We need a test socket adapter for the people who read and program 32-lead PLCC memory chips on a bench programmer that only has a 32-pin DIP socket. PLCC pin n goes to DIP pin n. The chip lies leads up, so a probe can reach the leads while it runs. It should go in and come out by hand, with no tool. Once released it must lie loose, at least 1 mm above whatever surrounds it, so fingers can take it. Neither putting it in nor releasing it should take more than 25 N, and people will press with 30 N anyway. It must be plain to see which way round the chip goes.

The chips are JEDEC MS-016: 14.86 to 15.11 by 12.32 to 12.57 mm over the leads, body 13.97 x 11.43 mm, 3.18 to 3.55 mm high, leads at 1.27 mm, seven on each short side and nine on each long one. The plug side is JEDEC MS-011: two rows of 16 pins at 2.54 mm, rows 15.24 mm apart, pins no thicker than 0.64 mm. Keep the whole thing within 50 x 25 mm in plan, because adapters stand side by side. Chips run at 5 V with pulses to 13 V; allow 0.5 A on any pin. Some users read chips in a climate chamber, from -40 to 105 °C. It should last 10,000 insertions.

Plan on 10,000 a year. We're a small connector maker and assemble by hand at the bench. Two limits: our moulds can't fill a tooth thinner than 0.8 mm, and we have no furnace to harden metal after forming.

# The design

Heights (z) are from the board's top face.

## What the chip and the hand ask for

Thirty-two springs must touch leads whose spread varies by 0.25 mm, and then let go of them. At about 0.7 N a contact and a friction coefficient of 0.3, the grip is 32 × 0.7 × 0.3 = 6.7 N. Fingers cannot pull that from a chip sunk in a socket, so something must lift it.

The load cases are:
- a finger pushing the chip in
- a finger releasing it
- a 30 N press against a stop or a stuck chip
- 10,000 bends of each contact
- soldering heat, once

## Getting the chip out

| Option | Result |
|---|---|
| Plain push-in socket | Needs an extraction tool. |
| Pressed frame spreads the contacts | Low force, but the seated chip stays 1.0 to 1.4 mm below the rim with nothing to lift it. |
| Pressed frame, levers at 1:1 | Halves the lever load, but needs about 3 mm of stroke. With the same pressed height, the frame rests 1.4 mm higher and the loose chip is about flush. |
| Pressed frame, levers at about 1:2 | 1.6 mm of stroke lifts the chip about 3 mm. Chosen. |

The contact noses stand 13.6 and 11.1 mm apart, so the 13.97 mm body is 0.19 mm a side too long to drop back between them. The contacts' lead-ins open to the body's length at z 14.3, which is 2.7 mm above the seat. Past that lift the chip lies loose on the lead-ins. Its top is then 1.2 to 1.6 mm above the frame at z 16.2.

Two levers sit on opposite corners, with 2.6 mm short arms and 5.6 mm long arms. A 1.6 mm stroke turns them 2 × asin(0.8 / 2.6) = 36° and raises the ejector 3.04 mm, or about 2.9 mm after the play at the pins. The ejector's own hooks stop it at 3.5 mm, so they stay out of the load path.

At the start the arms act at 5.5 and 2.5 mm. The hand gives 6.7 × 5.5 / 2.5 + 2 N for the springs = 16.7 N, plus 5 to 8 N of friction at the pins and at the levers' rubbing ends. At worst that is 24.7 N, too near the 25 N allowed to count as met on estimated grip and friction. If it measures higher, the contacts' leaves must be narrower. Long arms of 6 mm would act at 5.9 mm and take up to 26 N. The shorter arms cost lift: 2.9 mm is only 0.2 mm past the 2.7 mm needed, which moulding tolerances could use up, so the lift must be measured too.

## Thirty-two contacts above two header strips

A socket beside the headers would make the board over 60 mm long, so it must stand above them. The strips' inner faces are 6.35 mm from the centre line. The necks of the long-side contacts stand at 6.45 mm, so straight tails would run into the strips. A single row would also leave 0.07 mm between 1.2 mm pads.

I crank the long-side contacts inward and stagger all the tails:

| Contact | Count | Tail, from its neck |
|---|---|---|
| Outer, short sides | 8 | straight below |
| Middle, all sides | 16 | 1.6 mm inward |
| Inner, long sides | 8 | 3.1 mm inward |

The outermost long-side pads end 0.9 mm short of the strips. The stagger also makes room for 2 mm collars and leaves about 0.8 mm of plastic between the cells in the base.

Each contact is one leaf of 0.3 mm strip. Its shank is gripped below z 4 and its nose is at z 13.6, so at least 9.6 mm of it bends. A chip pushes the nose back 0.61 to 0.76 mm. For the straight kind I estimate 0.6 to 0.7 N. The stress where the leaf reaches its head width is 0.7 × 4.7 / (0.65 × 0.3² / 6) = 340 MPa. With no furnace the strip must arrive as spring, so I use phosphor bronze, under nickel and gold.

Pushing the chip down the 20° lead-ins takes about 32 × 0.7 × (tan 20° + 0.3) / (1 - 0.3 × tan 20°) = 17 N.

## A frame with teeth too thin to mould

The frame guides the chip through a funnel into a 15.3 x 12.8 mm pocket and keeps the contact heads apart. The heads are 0.65 mm wide in 0.9 mm slots. At 1.27 mm pitch that leaves teeth of 0.37 mm, less than half of what our moulds can fill. The frame is therefore moulded with solid bars, and a 20 mm slitting saw cuts the slots on two opposite sides at a time. Tumbling takes off the burrs. The slots flare below to gather the contact tips during assembly.

Eight legs hook under the base. Snapping on strains each by about 1.5 × 0.9 × 0.38 / 8.9² = 0.65%. The side skirts land on the base's walls over some 45 mm², so 30 N gives about 0.7 MPa.

## Materials and processes at 10,000 a year

| Piece | Material | Process | What it asks of the shape |
|---|---|---|---|
| Base | PEI | injection moulding | 0.5° draft, cells open along the pull, parallel pin holes for one slide |
| Frame | PPS, 40% glass | injection moulding, sawing, tumbling | hooks cored through windows in the top |
| Ejector | PPS, 40% glass | injection moulding | hooks cored through two windows in the plate |
| Levers, 2 | PEI | injection moulding | flat, eye along the pull |
| Contacts, 32 | phosphor bronze | progressive die, plated | one thickness, 0.6 mm inside bends |
| Return springs, 2 | stainless 304 | coiling | wells in the base |
| Board | FR4, two layers | drilled, plated, etched, routed | 0.3 mm tracks |

PEI takes the soldering heat and the contacts' barbs. The stiffer PPS slides on it.

Bought parts are two 1 x 16 pin headers, two ISO 2338 pins of 1 x 8 mm, and solder. With the leads up, the chip's pins count clockwise from above while the plug's count the other way. The tracks must cross, hence two layers and vias. Two spare holes take a capacitor across the supply.

## Order of assembly

1. Press the contacts into the base by their collars: outer, middle, then inner.
2. Lay in the levers and press their pins in from the side. The frame will later shut the pins in.
3. Snap in the ejector, drop in the springs and snap on the frame.
4. Solder the headers to the board and trim them to 0.6 mm, because the socket will cover these joints. The base stands 1.7 mm up on feet to clear them.
5. Put socket and board together. A peg on one foot reaches 0.8 mm beyond the tails and fits one way only. Solder the tails from below.

## Check against the brief

| Target | Verdict |
|---|---|
| Chip range | Met: noses at 13.6 and 11.1 mm, closer than the smallest chip; pocket clears the largest by 0.1 mm a side |
| DIP32 plug, pin n to pin n | Plug: met, 0.64 mm pins on the standard grid. Pin n to pin n: not shown, as the model has vias but no tracks yet; they must be drawn and checked against the pin list |
| 50 x 25 mm | Met: 43 x 22.5 mm |
| Leads up, within a probe's reach | Met: the top is open |
| Loose, 1 mm proud | To be tested: 1.2 to 1.6 mm, if the levers lift the chip past 2.7 mm |
| 25 N in and out | In: to be tested, about 17 N. Out: to be tested, 22 to 24.7 N |
| 30 N press | Met: 0.7 MPa at the stop; with a stuck chip, 14 N × 1.0 mm / 0.48 mm³ = 29 MPa where each lever's short arm leaves its hub. If one lever takes it all, 58 MPa, or some 85 MPa with the notch there, against about 105 MPa for PEI |
| Which way round | Met: the frame has a cut corner to match the chip's |
| 0.5 A a pin, 13 V pulses | To be tested on all 32 paths |
| -40 to 105 °C | To be tested: the plastics stand it, but the bronze may relax |
| 10,000 insertions | To be tested |

Weak spots that stay open:
- The cranked contacts are softer, and I estimate only 0.5 to 0.6 N for the inner ones. They are the first thing to measure.
- The cut corner only shows the way. A chip turned end for end still goes in, with supply pins 16 and 32 swapped. The frame's pocket needs a key at that corner, and the ejector's ear there must be cut back to clear it.
- With the frame down, the contact tips stand 0.9 mm above its top, and its corners are 0.1 mm from the board. The corners must be shortened to allow for moulding tolerances, and finger presses tried for bent tips.
- Nothing springs the ejector back. Its weight or the next chip returns it.

I hold back the model's release until the key, the shorter corners and the tracks are in it, and both the force to free a chip and its lift have been measured.

design.py (build123d, millimetres) builds the pieces and their assembly, and ends with product, the parts list, where each made piece names the folder of its shop programs. Its other words: bodies: what moves as one, the first standing still; joins: how the copies of a body hold; joints: a tree, each at 0 in the pose drawn; stops: copies that meet at the end of a range; followers: pushed along until they touch; springs: their two ends; order: each copy with the way it comes from, and how far; show: about six seconds of the product at work; limbs: a latch, tab or flap that bends as part of its piece; yearly: how many are made in a year; spec: the ratings, loads, sizes and flows of such a product.

FILE: design.py
"""PLCC32 to DIP32 adapter. The chip is pushed in between 32 contacts; pressing the frame levers it out again."""
from math import asin, cos, degrees, radians, sin, sqrt

from build123d import *


# Plug: two square-post headers on the DIP32 grid of JEDEC MS-011, for a programmer's lever socket
DIP_PITCH, DIP_ROWS, DIP_COUNT = 2.54, 15.24, 16
PIN, PIN_POINT, PIN_FREE, PIN_PROUD = 0.64, 0.2, 8.13, 0.6
HEADER_H, HEADER_NOTCH, PIN_GRIP, SOLDER_R = 2.54, 0.3, 0.03, 0.35

# Board
BOARD_L, BOARD_W, BOARD_T = 43, 21.6, 1.6
PIN_HOLE, PIN_PAD, TAIL_HOLE, VIA_HOLE, SPARE_HOLE, PEG_HOLE = 1, 1.4, 0.7, 0.4, 0.8, 1.4
SOCKET_X = -1.27
VIAS = {1: (-17.78, 0), 2: (-16.51, 1.27), 13: (10.16, 4.85), 14: (12.7, 3.81), 15: (15.24, 2.54), 17: (20.1, 0),
        18: (19.05, -1.27), 19: (16.51, -2.54), 20: (13.97, -3.81), 29: (-12.7, -4.85), 30: (-15.24, -3.81),
        31: (-19.05, -2.54), 32: (17.78, 9)}  # by pin
SPARE_PADS = {32: (17.78, 3.81), 16: (17.78, 1.27)}  # an empty place for a capacitor across the supply

# the chip lies leads upward, its cut corner at the frame's, so the pins count clockwise from above.
# Heights (_Z) count from the board's top face, and offsets (_U) outward from lines 0.1 inside the contact noses.
PITCH, NOSE_X, NOSE_Y = 1.27, 6.7, 5.45
STROKE, PLAY, ROOM, LEAD, DRAFT = 1.6, 0.1, 0.15, 0.3, 0.5

# Frame
FRAME_U, WALL, KEY, CORNER_R = 5.8, 1.1, 2, 0.5
TOP_Z, RING_Z, SKIRT_Z, LEG_Z, BOTTOM_Z = 16.2, 13.2, 7.9, 3.1, 1.7
RECESS_L, RECESS_H = 11.1, 0.5
POCKET_U, FUNNEL_U, FUNNEL_ANGLE, COMB_U, COMB_Z, COMB_END_U = 0.95, 2.8, 40, 2.05, 15.1, -0.35
SLOT_W, SLOT_U = 0.9, 4.1
# This shop's moulds fill no tooth under 0.8, so the slots are sawn and have round floors
SAW_D = 20
FLARE_U, FLARE_W, FLARE_ANGLE = 3.1, 1.05, 20  # leads the contacts' tips into the slots
LEG_U, LEG_W, WIDE_SLIT, THIN_SLIT, SLIT_R = 1.6, 1.8, 0.95, 0.45, 0.1
WINDOW_U, WINDOW_L, WINDOW_W = 4.5, 2.1, 0.8
HOOK_U, HOOK_Z, HOOK_LAND = 4.25, 4.3, 0.3
PUSHER_U, PUSHER_L, PUSHER_T = 2.6, 2.9, 1

# Ejector. It lifts the chip 2.9, over the noses, and leaves it lying loose on their lead-ins, 1.5 proud of the frame.
SEAT_Z = 11.6
PLATE_T, PLATE_U, OPENING = 1.2, -0.1, 4.5
EAR_W, EAR_L, EAR_R = 0.9, 0.6, 0.1
PORT_X, PORT_Y, PORT_L, PORT_W = 3.5, 0.95, 1.8, 0.9
LIFT, BARB, BARB_Z, TOE_Z, SLIDER_W = 3.5, 0.55, 1.8, 0.8, 1.3

# Two levers lie under the ejector's ears. The frame presses their short arms with about 15 N in all, before friction
PIVOT_U, PIVOT_Z, AXLE_D, AXLE_L, AXLE_GRIP = 1.2, 8.8, 1, 8, 0.02  # the frame's walls also shut the pins in
LEVER_T, SHORT_ARM, LONG_ARM, HUB_R, KNOB_R, FINGER_R, THROAT_R = 1.2, 2.6, 5.6, 1.4, 0.8, 0.6, 0.4

# Base
BASE_U, SIDE_U, SIDE_T, SIDE_END_U = 4.65, 5.75, 1.3, -0.1
FLOOR_Z, CORE_Z, DECK_Z, BLOCK_Z, BLOCK_U, CORE_D, BANK = 3.5, 4.8, 6.1, 10.2, -0.5, 2.2, 1.6
TOWER_L, TOWER_W, BORE_L, BORE_W = 9, 5.9, 6.6, 4.1
NOTCH_L, NOTCH_W, NOTCH_Z, MOUTH = 2.3, 1.6, 8.6, 2.4
FOOT_X, FOOT_Y, FOOT_L, FOOT_W, PEG_D, PEG_L = 9.9, 5.45, 2, 1.6, 1.2, 3.8
CELL_L, CELL_W, CELL_Z, GATE_FLAT = 0.7, 1.65, 4.6, 1

# Contact: a leaf spring. A lead pushes its nose back by 0.6 to 0.76, against 0.5 to 0.7 N, and wipes along it.
# The leaf tapers for an even strain, 0.34% at most.
STRIP_T, HEAD_W, TIP_W, TIP_L, TIP_R = 0.3, 0.65, 0.45, 0.8, 0.2
BEND_R = 0.6  # two thicknesses, the least for this strip
NECK_U, NECK_Z = 1, 11.9
HEAD_BENDS = [(30, 1.1), (-50, 1), (-65, 0.9)]  # degrees toward the chip, and the straight that follows
# Three rows of roots stagger the tails, and keep those of the long sides well inside the header strips
INNER_U, MIDDLE_U, OUTER_U, CRANK_Z, CRANK_ANGLE = -2.1, -0.6, NECK_U, 6.9, 45
COLLAR_W, COLLAR_H, STEM_W, STEM_R, WAIST_Z, OPEN_ANGLE = 2, 0.6, 1.25, 0.15, 8.9, 4.8
ROOT_Z, SHANK_W, BITE, BARBS_Z, TAIL_W, TAIL_Z = 4, 1.4, 0.06, (2.5, 3.3), 0.4, -3

# Two springs, in wells in the other two corners, return the frame
SPRING_D, SPRING_WIRE, SPRING_U, WELL_D, SPIGOT_D, SPIGOT_H = 2.5, 0.25, 2.1, 2.8, 1.8, 1

BOARD_Z = PIN_FREE + HEADER_H
PLATE_Z, SIDE_Z, COLLAR_Z = SEAT_Z - PLATE_T, SKIRT_Z - STROKE, DECK_Z + COLLAR_H
SWING = 2 * degrees(asin(STROKE / 2 / SHORT_ARM))
PATH_R = BEND_R + STRIP_T / 2
SAW_H = sqrt((SAW_D / 2) ** 2 - (NOSE_Y + SLOT_U) ** 2)
UP = (Align.CENTER, Align.CENTER, Align.MIN)
OUTWARD = (Align.MIN, Align.CENTER)
PAIR = [Rot(Z=0), Rot(Z=180)]

# Each side, clockwise from pin 1's: its place with x outward, half its length, its contacts, the row of its even pins
SIDES = [(Rot(Z=angle) * Pos(reach, 0), *rest) for angle, (reach, *rest) in
         zip((180, 90, 0, 270), 2 * [(NOSE_X, NOSE_Y, 7, OUTER_U), (NOSE_Y, NOSE_X, 9, INNER_U)])]
ROUND = [(side * Pos(0, PITCH * (count // 2 - i)), row) for side, _, count, row in SIDES for i in range(count)]
CONTACTS = {n: ROUND[(n + 2) % 32][0] for n in range(1, 33)}
ROWS = {n: MIDDLE_U if n % 2 else ROUND[(n + 2) % 32][1] for n in CONTACTS}
ROOTS = {n: at * Pos(ROWS[n], 0) for n, at in CONTACTS.items()}
TAIL_XY = {n: (SOCKET_X + at.position.X, at.position.Y) for n, at in ROOTS.items()}
PEG_XY = SOCKET_X + FOOT_X, -FOOT_Y
DIP_XY = dict(enumerate([(way * DIP_PITCH * (i - (DIP_COUNT - 1) / 2), -way * DIP_ROWS / 2)
                         for way in (1, -1) for i in range(DIP_COUNT)], 1))


def pins(row):
    return [n for n in ROWS if ROWS[n] == row]


def corners(u):
    """The four corners at an offset, x along the diagonal. The first is the cut one."""
    return [Pos(sx * (NOSE_X + u), sy * (NOSE_Y + u)) * Rot(Z=angle)
            for sx, sy, angle in [(-1, 1, 135), (1, 1, 45), (1, -1, -45), (-1, -1, -135)]]


def legs(u, along=LEG_U):
    """Two places on each side, in line with the frame's legs."""
    return [side * Pos(u, way * (half + along)) for side, half, *_ in SIDES for way in (1, -1)]


def span(u):
    return 2 * (NOSE_X + u), 2 * (NOSE_Y + u)


def outline(u):
    """The socket's plan at an offset, with the cut corner that shows how the chip lies."""
    with BuildSketch() as plan:
        Rectangle(*span(FRAME_U))
        chamfer(plan.vertices().group_by(Axis.X)[0].sort_by(Axis.Y)[-1], KEY)
        if u < FRAME_U:
            offset(amount=u - FRAME_U, kind=Kind.INTERSECTION)
        fillet(plan.vertices(), CORNER_R)
    return plan.sketch


def level(z):
    return Plane.XY.offset(z)


def upright(place):
    return Plane(place * Plane.XZ.location)


def pivots():
    """The levers' places: x outward along the diagonal, y up and z along the pin."""
    return [upright(at * Pos(Z=PIVOT_Z)).location for at in corners(PIVOT_U)[::2]]


def hanging(plan, top, bottom, taper=DRAFT):
    """A plan extruded downward, narrowing as it goes."""
    with BuildPart() as prism:
        extrude(plan, amount=top - bottom, taper=taper)
        mirror(about=level(top / 2), mode=Mode.REPLACE)
    return prism.part


def make_frame(slotted=True):
    with BuildPart() as frame:
        add(hanging(outline(FRAME_U), TOP_Z, BOTTOM_Z))
        with BuildSketch(level(BOTTOM_Z)):
            add(outline(BASE_U + PLAY))
        extrude(amount=RING_Z - BOTTOM_Z, taper=DRAFT, mode=Mode.SUBTRACT)
        # Chip pocket with its corner funnels
        Box(*span(POCKET_U), TOP_Z, align=UP, mode=Mode.SUBTRACT)
        with BuildSketch(mode=Mode.PRIVATE) as mouth:
            Rectangle(*span(FUNNEL_U))
        add(hanging(mouth.sketch, TOP_Z, RING_Z, FUNNEL_ANGLE), mode=Mode.SUBTRACT)
        # A comb on each side; slots and pocket flare underneath
        for side, half, *_ in SIDES:
            with BuildSketch(upright(side)):
                Polygon((POCKET_U, RING_Z), (SLOT_U, RING_Z), (SLOT_U, TOP_Z), (COMB_U, TOP_Z), (POCKET_U, COMB_Z), align=None)
            extrude(amount=half + COMB_END_U, both=True)
        with BuildSketch(level(RING_Z)), Locations(*CONTACTS.values()):
            Rectangle(FLARE_U, FLARE_W, align=OUTWARD)
        extrude(amount=LEAD, taper=FLARE_ANGLE, mode=Mode.SUBTRACT)
        with BuildSketch(level(RING_Z)):
            Rectangle(*span(POCKET_U + LEAD))
        extrude(amount=2 * LEAD, taper=45, mode=Mode.SUBTRACT)
        if slotted:
            with BuildSketch(*map(upright, CONTACTS.values())):
                Rectangle(SLOT_U + ROOM, TOP_Z + ROOM, align=Align.MIN)
                with Locations((-NOSE_Y, TOP_Z + SAW_H)):
                    Circle(SAW_D / 2, mode=Mode.INTERSECT)
            extrude(amount=SLOT_W / 2, both=True, mode=Mode.SUBTRACT)
        with Locations((0, 0, TOP_Z - RECESS_H)):
            Box(RECESS_L, span(FRAME_U)[1], RECESS_H, align=UP, mode=Mode.SUBTRACT)
        # Eight hooks, each cored through a window in the top
        with BuildSketch(*map(upright, legs(0))):
            back = WINDOW_U + WINDOW_W / 2
            Polygon((HOOK_U, HOOK_Z), (HOOK_U, HOOK_Z - HOOK_LAND), (back, LEG_Z), (back, HOOK_Z), align=None)
        extrude(amount=WINDOW_L / 2, both=True)
        add(window_cores(), mode=Mode.SUBTRACT)
        # Slits free the legs; legs and side skirts are shorter than the corners
        with BuildPart(mode=Mode.SUBTRACT) as slits:
            with BuildSketch(level(BOTTOM_Z)):
                for width, way in (WIDE_SLIT, -1), (THIN_SLIT, 1):
                    with Locations(legs(FRAME_U - WALL / 2, LEG_U + way * (LEG_W + width) / 2)):
                        Rectangle(2 * WALL, width)
            extrude(amount=RING_Z - BOTTOM_Z, taper=DRAFT)
            fillet(slits.edges().group_by(Axis.Z)[-1], SLIT_R)
        for side, half, *_ in SIDES:
            with Locations(side * Pos(FRAME_U - WALL / 2, 0)):
                Box(2 * WALL, 2 * (half + LEG_U) + LEG_W + THIN_SLIT, LEG_Z, align=UP, mode=Mode.SUBTRACT)
                Box(2 * WALL, 2 * (half + LEG_U) - LEG_W - WIDE_SLIT, SKIRT_Z, align=UP, mode=Mode.SUBTRACT)
        # Two ribs that press the levers, and two pointed spigots for the springs
        with BuildSketch(mode=Mode.PRIVATE) as pushers, Locations(corners(PUSHER_U)[::2]):
            Rectangle(PUSHER_L, PUSHER_T, align=OUTWARD)
        add(hanging(pushers.sketch, RING_Z, PIVOT_Z + STROKE / 2 + KNOB_R))
        with Locations((0, 0, RING_Z - SPIGOT_H)), Locations(corners(SPRING_U)[1::2]):
            Cone(SPIGOT_D / 2 - LEAD, SPIGOT_D / 2, SPIGOT_H, align=UP)
    return frame.part


def window_cores():
    """The room from the frame's top windows down to its hooks."""
    with BuildSketch() as windows, Locations(legs(WINDOW_U)):
        Rectangle(WINDOW_W, WINDOW_L)
    return hanging(windows.sketch, TOP_Z, HOOK_Z)


def contact_cell():
    """The room for a contact's root: a cell, which narrows into the slot for the barbed shank."""
    with BuildPart() as cell:
        with BuildSketch(level(CELL_Z)) as floor:
            Rectangle(CELL_L, CELL_W)
        with BuildSketch(level(ROOT_Z)):
            Rectangle(STRIP_T, SHANK_W)
        loft()
        extrude(floor.sketch, amount=DECK_Z - CELL_Z, taper=-DRAFT)
        Box(STRIP_T, SHANK_W, ROOT_Z, align=UP)
    return cell.part


def make_base():
    cell = contact_cell()
    with BuildPart() as base:
        with BuildSketch(level(BOTTOM_Z)):
            add(outline(BASE_U))
            with Locations(corners(BASE_U)[1]):  # a flat keeps the gate's scar off the frame
                Rectangle(GATE_FLAT, 2 * GATE_FLAT, mode=Mode.SUBTRACT)
        extrude(amount=BLOCK_Z - BOTTOM_Z, taper=DRAFT)
        # The contacts' room leaves four corner blocks, which guide the frame
        with BuildSketch(mode=Mode.PRIVATE) as room:
            Rectangle(span(BLOCK_U)[0], span(FRAME_U)[1])
            Rectangle(span(FRAME_U)[0], span(BLOCK_U)[1])
        add(hanging(room.sketch, BLOCK_Z, FLOOR_Z), mode=Mode.SUBTRACT)
        # Side walls, on which the frame's skirts land
        with BuildSketch(level(BOTTOM_Z)):
            for side, half, *_ in SIDES:
                with Locations(side * Pos(SIDE_U, 0)):
                    Rectangle(SIDE_T, 2 * (half + SIDE_END_U), align=(Align.MAX, Align.CENTER))
        extrude(amount=SIDE_Z - BOTTOM_Z, taper=DRAFT)
        # The deck has a cell for each contact
        with BuildSketch(level(FLOOR_Z)):
            Rectangle(span(OUTER_U + BANK)[0], span(MIDDLE_U + BANK)[1])
        extrude(amount=DECK_Z - FLOOR_Z, taper=DRAFT)
        with Locations(*ROOTS.values()):
            add(cell, mode=Mode.SUBTRACT)
        # The tower guides and seats the ejector
        with BuildSketch(level(DECK_Z)):
            Rectangle(TOWER_L, TOWER_W)
        extrude(amount=PLATE_Z - DECK_Z, taper=DRAFT)
        with BuildSketch(mode=Mode.PRIVATE) as bore:
            Rectangle(BORE_L, BORE_W)
        add(hanging(bore.sketch, PLATE_Z, BOTTOM_Z), mode=Mode.SUBTRACT)
        # Room for the levers, their pins and the springs
        with BuildSketch(mode=Mode.PRIVATE) as notches, Locations(PAIR), Locations((TOWER_L / 2, -TOWER_W / 2)):
            Rectangle(2 * NOTCH_L, 2 * NOTCH_W)
        add(hanging(notches.sketch, PLATE_Z, NOTCH_Z), mode=Mode.SUBTRACT)
        with BuildSketch(mode=Mode.PRIVATE) as wells:
            with Locations(corners(BLOCK_U)[::2]):
                Rectangle(2 * BASE_U, LEVER_T + 2 * ROOM, align=OUTWARD)
            with Locations(corners(BLOCK_U)[::2] + corners(BASE_U)[::2]):
                Rectangle(MOUTH, MOUTH)
            with Locations(corners(SPRING_U)[1::2]):
                Circle(WELL_D / 2)
        add(hanging(wells.sketch, BLOCK_Z, DECK_Z), mode=Mode.SUBTRACT)
        with Locations(pivots()):
            Cylinder((AXLE_D - AXLE_GRIP) / 2, AXLE_L, mode=Mode.SUBTRACT)
        add(underside_cores(), mode=Mode.SUBTRACT)
        # Four feet. The peg on one enters the board before the tails, and only the right way round.
        with BuildSketch(mode=Mode.PRIVATE) as feet, GridLocations(2 * FOOT_X, 2 * FOOT_Y, 2, 2):
            Rectangle(FOOT_L, FOOT_W)
        add(hanging(feet.sketch, BOTTOM_Z, 0))
        with Locations((FOOT_X, -FOOT_Y, -PEG_L)):
            Cone((PEG_D - PLAY) / 2, PEG_D / 2, PEG_L, align=UP)
        chamfer(base.edges().sort_by(Axis.Z)[0], LEAD)
    return base.part


def underside_cores():
    """The base's hollows: for the ejector's hooks, in the corner blocks and for the frame's hooks."""
    with BuildPart() as cores:
        with BuildSketch(level(BOTTOM_Z)), Locations(PAIR), Locations((BORE_L / 2, PORT_Y)):
            Rectangle(2 * (BARB + LEAD), PORT_L + ROOM)
        extrude(amount=BARB_Z + LIFT - BOTTOM_Z, taper=DRAFT)
        with BuildSketch(level(BOTTOM_Z)), GridLocations(*span(LEG_U), 2, 2):
            Circle(CORE_D / 2)
        extrude(amount=CORE_Z - BOTTOM_Z, taper=DRAFT)
        with BuildSketch(level(BOTTOM_Z)), Locations(legs(BASE_U)):
            Rectangle(2 * (BASE_U - HOOK_U + ROOM), WINDOW_L + ROOM)
        extrude(amount=HOOK_Z - BOTTOM_Z, taper=DRAFT)
    return cores.part


def make_ejector():
    with BuildPart() as ejector:
        # Two hooked legs
        with BuildSketch(mode=Mode.PRIVATE) as hooks, Locations(PAIR), Locations((OPENING / 2, PORT_Y)):
            Rectangle((BORE_L - OPENING) / 2 + BARB, PORT_L - ROOM, align=OUTWARD)
        add(hanging(hooks.sketch, PLATE_Z, TOE_Z))
        ends = ejector.edges().group_by(Axis.Z)[0].sort_by(Axis.X)
        chamfer([ends[0], ends[-1]], BARB + ROOM)
        # Plate with its two ears
        with BuildSketch(level(PLATE_Z)):
            Rectangle(*span(PLATE_U))
            with Locations(corners(0)[::2]):
                RectangleRounded(2 * EAR_L, EAR_W, EAR_R)
                Rectangle(2 * EAR_L, EAR_W, align=(Align.MAX, Align.CENTER))
            Rectangle(OPENING, OPENING, mode=Mode.SUBTRACT)
        extrude(amount=PLATE_T)
        add(port_cores(), mode=Mode.SUBTRACT)
        # Two sliders, in opposite corners of the tower
        with BuildSketch(mode=Mode.PRIVATE) as sliders, Locations(PAIR), Locations((OPENING / 2, PLAY - BORE_W / 2)):
            Rectangle((BORE_L - OPENING) / 2 - PLAY, SLIDER_W, align=Align.MIN)
        add(hanging(sliders.sketch, PLATE_Z, TOE_Z))
    return ejector.part


def port_cores():
    """The room from the ejector's two small windows down to its hooks."""
    with BuildSketch() as ports, Locations(PAIR), Locations((PORT_X, PORT_Y)):
        Rectangle(PORT_W, PORT_L)
    return hanging(ports.sketch, SEAT_Z, BARB_Z)


def arm(*ends):
    """The outline round two circles, each given by its place and radius."""
    with BuildSketch() as hull:
        for place, radius in ends:
            with Locations(place):
                Circle(radius)
        make_hull()
    return hull.sketch


def make_lever():
    rise = PLATE_Z - FINGER_R - PIVOT_Z
    finger, knob = Pos(-sqrt(LONG_ARM ** 2 - rise ** 2), rise), Rot(Z=SWING / 2) * Pos(SHORT_ARM, 0)
    heel = Rot(Z=SWING) * Pos(0, FINGER_R - HUB_R)  # the short arm starts low, so that the frame's rib meets only its knob
    with BuildPart() as lever:
        with BuildSketch() as profile:
            add(arm((Pos(), HUB_R), (finger, FINGER_R)))
            add(arm((heel, FINGER_R), (knob, KNOB_R)))
            fillet(profile.vertices().sort_by_distance((Rot(Z=SWING) * Pos(HUB_R, 0)).position)[0], THROAT_R)
            Circle((AXLE_D + PLAY) / 2, mode=Mode.SUBTRACT)
        extrude(amount=LEVER_T / 2, both=True)
    return lever.part


def make_lever_pin():
    with BuildPart() as pin:
        Cylinder(AXLE_D / 2, AXLE_L, align=UP)
        chamfer(pin.edges().filter_by(GeomType.CIRCLE), PLAY)
    return pin.part


def contact_edge(waist, top):
    """One edge of a contact, as (half width, z, corner radius): tail, barbed shank, collar and tapered leaf.
    The press tool bears on the collar's ears until they land on the deck."""
    shank = SHANK_W / 2
    barbs = [corner for z in BARBS_Z for corner in [(shank - BITE, z - 2 * LEAD, 0), (shank + BITE, z, 0), (shank, z, 0)]]
    return [(STRIP_T / 2, TAIL_Z, 0), (TAIL_W / 2, TAIL_Z + LEAD, 0), (TAIL_W / 2, BOTTOM_Z - LEAD, 0), *barbs,
            (shank, DECK_Z, STEM_R), (COLLAR_W / 2, DECK_Z, 0), (COLLAR_W / 2, COLLAR_Z, 0), (STEM_W / 2, COLLAR_Z, STEM_R),
            (HEAD_W / 2, waist, 0), (HEAD_W / 2, top, 0)]


def leaf_path(row):
    """The height of a contact's first bend, and its bends. The inner rows are cranked out to the neck."""
    if row == NECK_U:
        return NECK_Z, HEAD_BENDS
    turn = radians(CRANK_ANGLE)
    slant = (NECK_U - row - 2 * PATH_R * (1 - cos(turn))) / sin(turn)
    neck = NECK_Z - CRANK_Z - 2 * PATH_R * sin(turn) - slant * cos(turn)
    return CRANK_Z, [(-CRANK_ANGLE, slant), (CRANK_ANGLE, neck), *HEAD_BENDS]


def make_contact(row):
    first, bends = leaf_path(row)
    with BuildPart() as contact:
        # The bent strip: crank, neck, nose and lead-in
        with BuildSketch(Plane.XZ):
            with BuildLine():
                run = Line((row, TAIL_Z), (row, first))
                for angle, straight in bends:
                    arc = JernArc(run @ 1, run % 1, PATH_R, angle)
                    run = Line(arc @ 1, arc @ 1 + (arc % 1) * straight)
            trace(line_width=STRIP_T)
        extrude(amount=COLLAR_W, both=True)
        # Its outline, and the tapered tip
        with BuildSketch(Plane.YZ) as front:
            edge = contact_edge(WAIST_Z, TOP_Z)
            points = edge + [(-half, *rest) for half, *rest in reversed(edge)]
            Polygon(*[(y, z) for y, z, _ in points], align=None)
            fillet([front.vertices().sort_by_distance((y, z, 0))[0] for y, z, radius in points if radius], STEM_R)
        extrude(amount=SLOT_U, both=True, mode=Mode.INTERSECT)
        end, way = run @ 1, run % 1
        with BuildSketch(Plane((end.X, 0, end.Y), x_dir=(way.X, 0, way.Y), z_dir=(-way.Y, 0, way.X))):
            Rectangle(2 * TIP_L, 2 * HEAD_W)
            with BuildLine():
                FilletPolyline((-TIP_L, -HEAD_W / 2), (0, -TIP_W / 2), (0, TIP_W / 2), (-TIP_L, HEAD_W / 2), radius=TIP_R)
                Line((-TIP_L, HEAD_W / 2), (-TIP_L, -HEAD_W / 2))
            make_face(mode=Mode.SUBTRACT)
        extrude(amount=STRIP_T, both=True, mode=Mode.SUBTRACT)
    return contact.part


def make_inner_contact():
    return make_contact(INNER_U)


def make_middle_contact():
    return make_contact(MIDDLE_U)


def make_outer_contact():
    return make_contact(OUTER_U)


def make_spring():
    with BuildPart() as spring:
        with BuildSketch():
            Circle(SPRING_D / 2)
            Circle(SPRING_D / 2 - SPRING_WIRE, mode=Mode.SUBTRACT)
        extrude(amount=RING_Z - DECK_Z)
    return spring.part


def make_board():
    with BuildPart() as board:
        with BuildSketch():
            Rectangle(BOARD_L, BOARD_W)
            for places, hole in (DIP_XY, PIN_HOLE), (TAIL_XY, TAIL_HOLE), (SPARE_PADS, SPARE_HOLE), (VIAS, VIA_HOLE):
                with Locations(*places.values()):
                    Circle(hole / 2, mode=Mode.SUBTRACT)
            with Locations(PEG_XY):
                Circle(PEG_HOLE / 2, mode=Mode.SUBTRACT)
        extrude(amount=BOARD_T)
    return board.part


def make_header_strip():
    with BuildPart() as strip:
        with BuildSketch(mode=Mode.PRIVATE) as cell:
            Rectangle(DIP_PITCH, HEADER_H)
            chamfer(cell.vertices(), HEADER_NOTCH)
            Rectangle(PIN - PIN_GRIP, PIN - PIN_GRIP, mode=Mode.SUBTRACT)
        with BuildSketch(), GridLocations(DIP_PITCH, 0, DIP_COUNT, 1):
            add(cell.sketch)
        extrude(amount=HEADER_H)
    return strip.part


def make_header_pin():
    with BuildPart() as pin:
        Box(PIN, PIN, BOARD_Z + BOARD_T + PIN_PROUD, align=UP)
        chamfer(pin.edges().filter_by(Plane.XY), PIN_POINT)
    return pin.part


def make_solder_joint():
    with BuildPart() as joint:
        Cylinder(PIN_PAD / 2, PIN_PROUD - PIN_POINT, align=UP)
        fillet(joint.edges().sort_by(Axis.Z)[-1], SOLDER_R)
        Box(PIN, PIN, PIN_PROUD, align=UP, mode=Mode.SUBTRACT)
    return joint.part


SOCKET = Pos(SOCKET_X, 0, BOARD_Z + BOARD_T)
SPRINGS = [SOCKET * at for at in corners(SPRING_U)[1::2]]
LEVERS = [SOCKET * at for at in pivots()]

if __name__ == "__main__":
    inner, middle, outer = make_inner_contact(), make_middle_contact(), make_outer_contact()
    lever, axle, spring = make_lever(), make_lever_pin(), make_spring()
    strip, pin, solder = make_header_strip(), make_header_pin(), make_solder_joint()
    assembly = Compound(children=[
        Pos(Z=BOARD_Z) * make_board(),  # Board-1
        SOCKET * make_base(),  # Base-1
        SOCKET * make_frame(),  # Frame-1
        SOCKET * make_ejector(),  # Ejector-1
        *[SOCKET * CONTACTS[n] * outer for n in pins(OUTER_U)],  # Outer contact
        *[SOCKET * CONTACTS[n] * middle for n in pins(MIDDLE_U)],  # Middle contact
        *[SOCKET * CONTACTS[n] * inner for n in pins(INNER_U)],  # Inner contact
        *[at * lever for at in LEVERS],  # Lever
        *[at * Pos(Z=-AXLE_L / 2) * axle for at in LEVERS],  # Lever pin
        *[at * Pos(Z=DECK_Z) * spring for at in SPRINGS],  # Spring
        *[Pos(0, way * DIP_ROWS / 2, PIN_FREE) * strip for way in (-1, 1)],  # Header strip
        *[Pos(x, y) * pin for x, y in DIP_XY.values()],  # Header pin
        *[Pos(x, y, BOARD_Z + BOARD_T) * solder for x, y in DIP_XY.values()],  # Solder joint
    ])


def point(place, z=0):
    return list((place * Pos(Z=z)).position)


KINDS = {"Outer": OUTER_U, "Middle": MIDDLE_U, "Inner": INNER_U}
CONTACT_NAMES = {n: f"{kind} contact-{i}" for kind, row in KINDS.items() for i, n in enumerate(pins(row), 1)}
HEADERS = [[f"Header strip-{row + 1}", *[f"Header pin-{row * DIP_COUNT + i + 1}" for i in range(DIP_COUNT)]] for row in (0, 1)]
HEADER = "pin header 1 x 16, 2.54 pitch, gold-plated, 3 A"
ABOVE, BELOW = {"from": [0, 0, 1], "travel": 22}, {"from": [0, 0, -1], "travel": 10}

product = {
    "name": "PLCC32 to DIP32 test socket adapter",
    "yearly": 10000,
    "pieces": {
        "Board": {"folder": "board", "material": "FR4", "finish": "#1f9a3e plastic"},
        "Base": {"folder": "base", "material": "PEI", "finish": "#23262e plastic"},
        "Frame": {"folder": "frame", "material": "PPS-GF40", "finish": "#23262e plastic"},
        "Ejector": {"folder": "ejector", "material": "PPS-GF40", "finish": "#23262e plastic"},
        "Lever": {"folder": "lever", "material": "PEI", "finish": "#23262e plastic"},
        **{f"{kind} contact": {"folder": f"{kind.lower()}_contact", "material": "phosphor bronze", "finish": "gold"} for kind in KINDS},
        "Spring": {"folder": "spring", "material": "stainless steel 304", "finish": "stainless steel"},
        "Lever pin": {"bought": f"ISO2338 {AXLE_D}x{AXLE_L}", "material": "stainless steel 303", "finish": "stainless steel"},
        "Header strip": {"bought": HEADER, "material": "PBT-GF30", "finish": "black plastic"},
        "Header pin": {"bought": HEADER, "material": "brass C260", "finish": "gold"},
        "Solder joint": {"bought": "solder SAC305", "material": "tin", "finish": "tin"},
    },
    "bodies": {"board": ["Board-1"], "frame": ["Frame-1"], "ejector": ["Ejector-1"], "lever 1": ["Lever-1"], "lever 2": ["Lever-2"]},
    # The two snaps only keep frame and ejector captive: both still slide
    "joins": [["Frame-1", "Base-1", "snap"], ["Ejector-1", "Base-1", "snap"],
              *[[name, "Base-1", "press"] for name in ["Lever pin-1", "Lever pin-2", *CONTACT_NAMES.values()]],
              *[[name, "Board-1", "solder"] for name in CONTACT_NAMES.values()],
              *[[name, header[0], "press"] for header in HEADERS for name in header[1:]],
              *[[f"Header pin-{n}", "Board-1", "solder"] for n in DIP_XY],
              *[[f"Solder joint-{n}", f"Header pin-{n}", "solder"] for n in DIP_XY]],
    "joints": [
        {"name": "press", "type": "slide", "on": "board", "moves": "frame", "at": point(SOCKET, TOP_Z), "axis": [0, 0, -1], "range": [0, STROKE]},
        {"name": "lift", "type": "slide", "on": "board", "moves": "ejector", "at": point(SOCKET, SEAT_Z), "axis": [0, 0, 1], "range": [0, LIFT]},
        *[{"name": f"rock {i}", "type": "hinge", "on": "board", "moves": f"lever {i}", "at": point(at),
           "axis": list(-Plane(at).z_dir), "range": [0, SWING]} for i, at in enumerate(LEVERS, 1)]],
    "stops": [*[{"joint": "press", "at": at, "between": ["Frame-1", "Base-1"]} for at in (0, STROKE)],
              *[{"joint": "lift", "at": at, "between": ["Ejector-1", "Base-1"]} for at in (0, LIFT)]],
    "limbs": [{"name": f"open {n}", "of": name, "box": [[INNER_U - PITCH, -PITCH, ROOT_Z], [SLOT_U, PITCH, TOP_Z]],
               "at": point(SOCKET * ROOTS[n], ROOT_Z),
               "axis": list(Plane(ROOTS[n]).y_dir), "range": [0, OPEN_ANGLE]} for n, name in CONTACT_NAMES.items()],
    # Their weight, or the next chip, takes ejector and levers back
    "followers": [*[{"joint": f"rock {i}", "between": [f"Lever-{i}", "Frame-1"], "toward": -1} for i in (1, 2)],
                  {"joint": "lift", "between": ["Ejector-1", "Lever-1"], "toward": -1}],
    "springs": [{"copy": f"Spring-{i}", "from": ["board", point(at, DECK_Z)], "to": ["frame", point(at, RING_Z)]}
                for i, at in enumerate(SPRINGS, 1)],
    "order": [
        {"put": ["Base-1"]},
        *[{"put": [CONTACT_NAMES[n] for n in pins(row)], **ABOVE} for row in KINDS.values()],
        {"put": ["Lever-1", "Lever-2"], **ABOVE},
        {"put": ["Lever pin-1", "Lever pin-2"], "from": list(Plane(LEVERS[0]).z_dir), "travel": 12},
        {"put": ["Ejector-1"], **ABOVE},
        {"put": ["Spring-1", "Spring-2"], **ABOVE},
        {"put": ["Frame-1"], **ABOVE},
        {"group": "plug", "steps": [{"put": ["Board-1"]}, *[{"put": header, **BELOW} for header in HEADERS],
                                    {"put": [f"Solder joint-{n}" for n in DIP_XY], **ABOVE}]},
        {"put": ["@plug"], **BELOW}],
    "show": [{"move": {"press": depth}, "seconds": 1.5} for depth in 2 * (STROKE, 0)],
    "spec": {"size": [BOARD_L, span(FRAME_U)[1], BOARD_Z + BOARD_T + TOP_Z], "grams": 11, "volts": 5, "range_c": [-40, 105],
             "work": [{"drive": "press", "by": "finger", "out": "lift", "travel": 2.9, "newtons": 6}],  # 32 x 0.6 N x 0.3
             "loads": [{"joint": "press", "newtons": 30}],
             "mates": [["Ejector-1", "PLCC32 JEDEC MS-016", point(SOCKET, SEAT_Z), [0, 0, 1]],
                       ["Header strip-1", "DIP32 JEDEC MS-011", [0, 0, PIN_FREE], [0, 0, -1]]]},
}
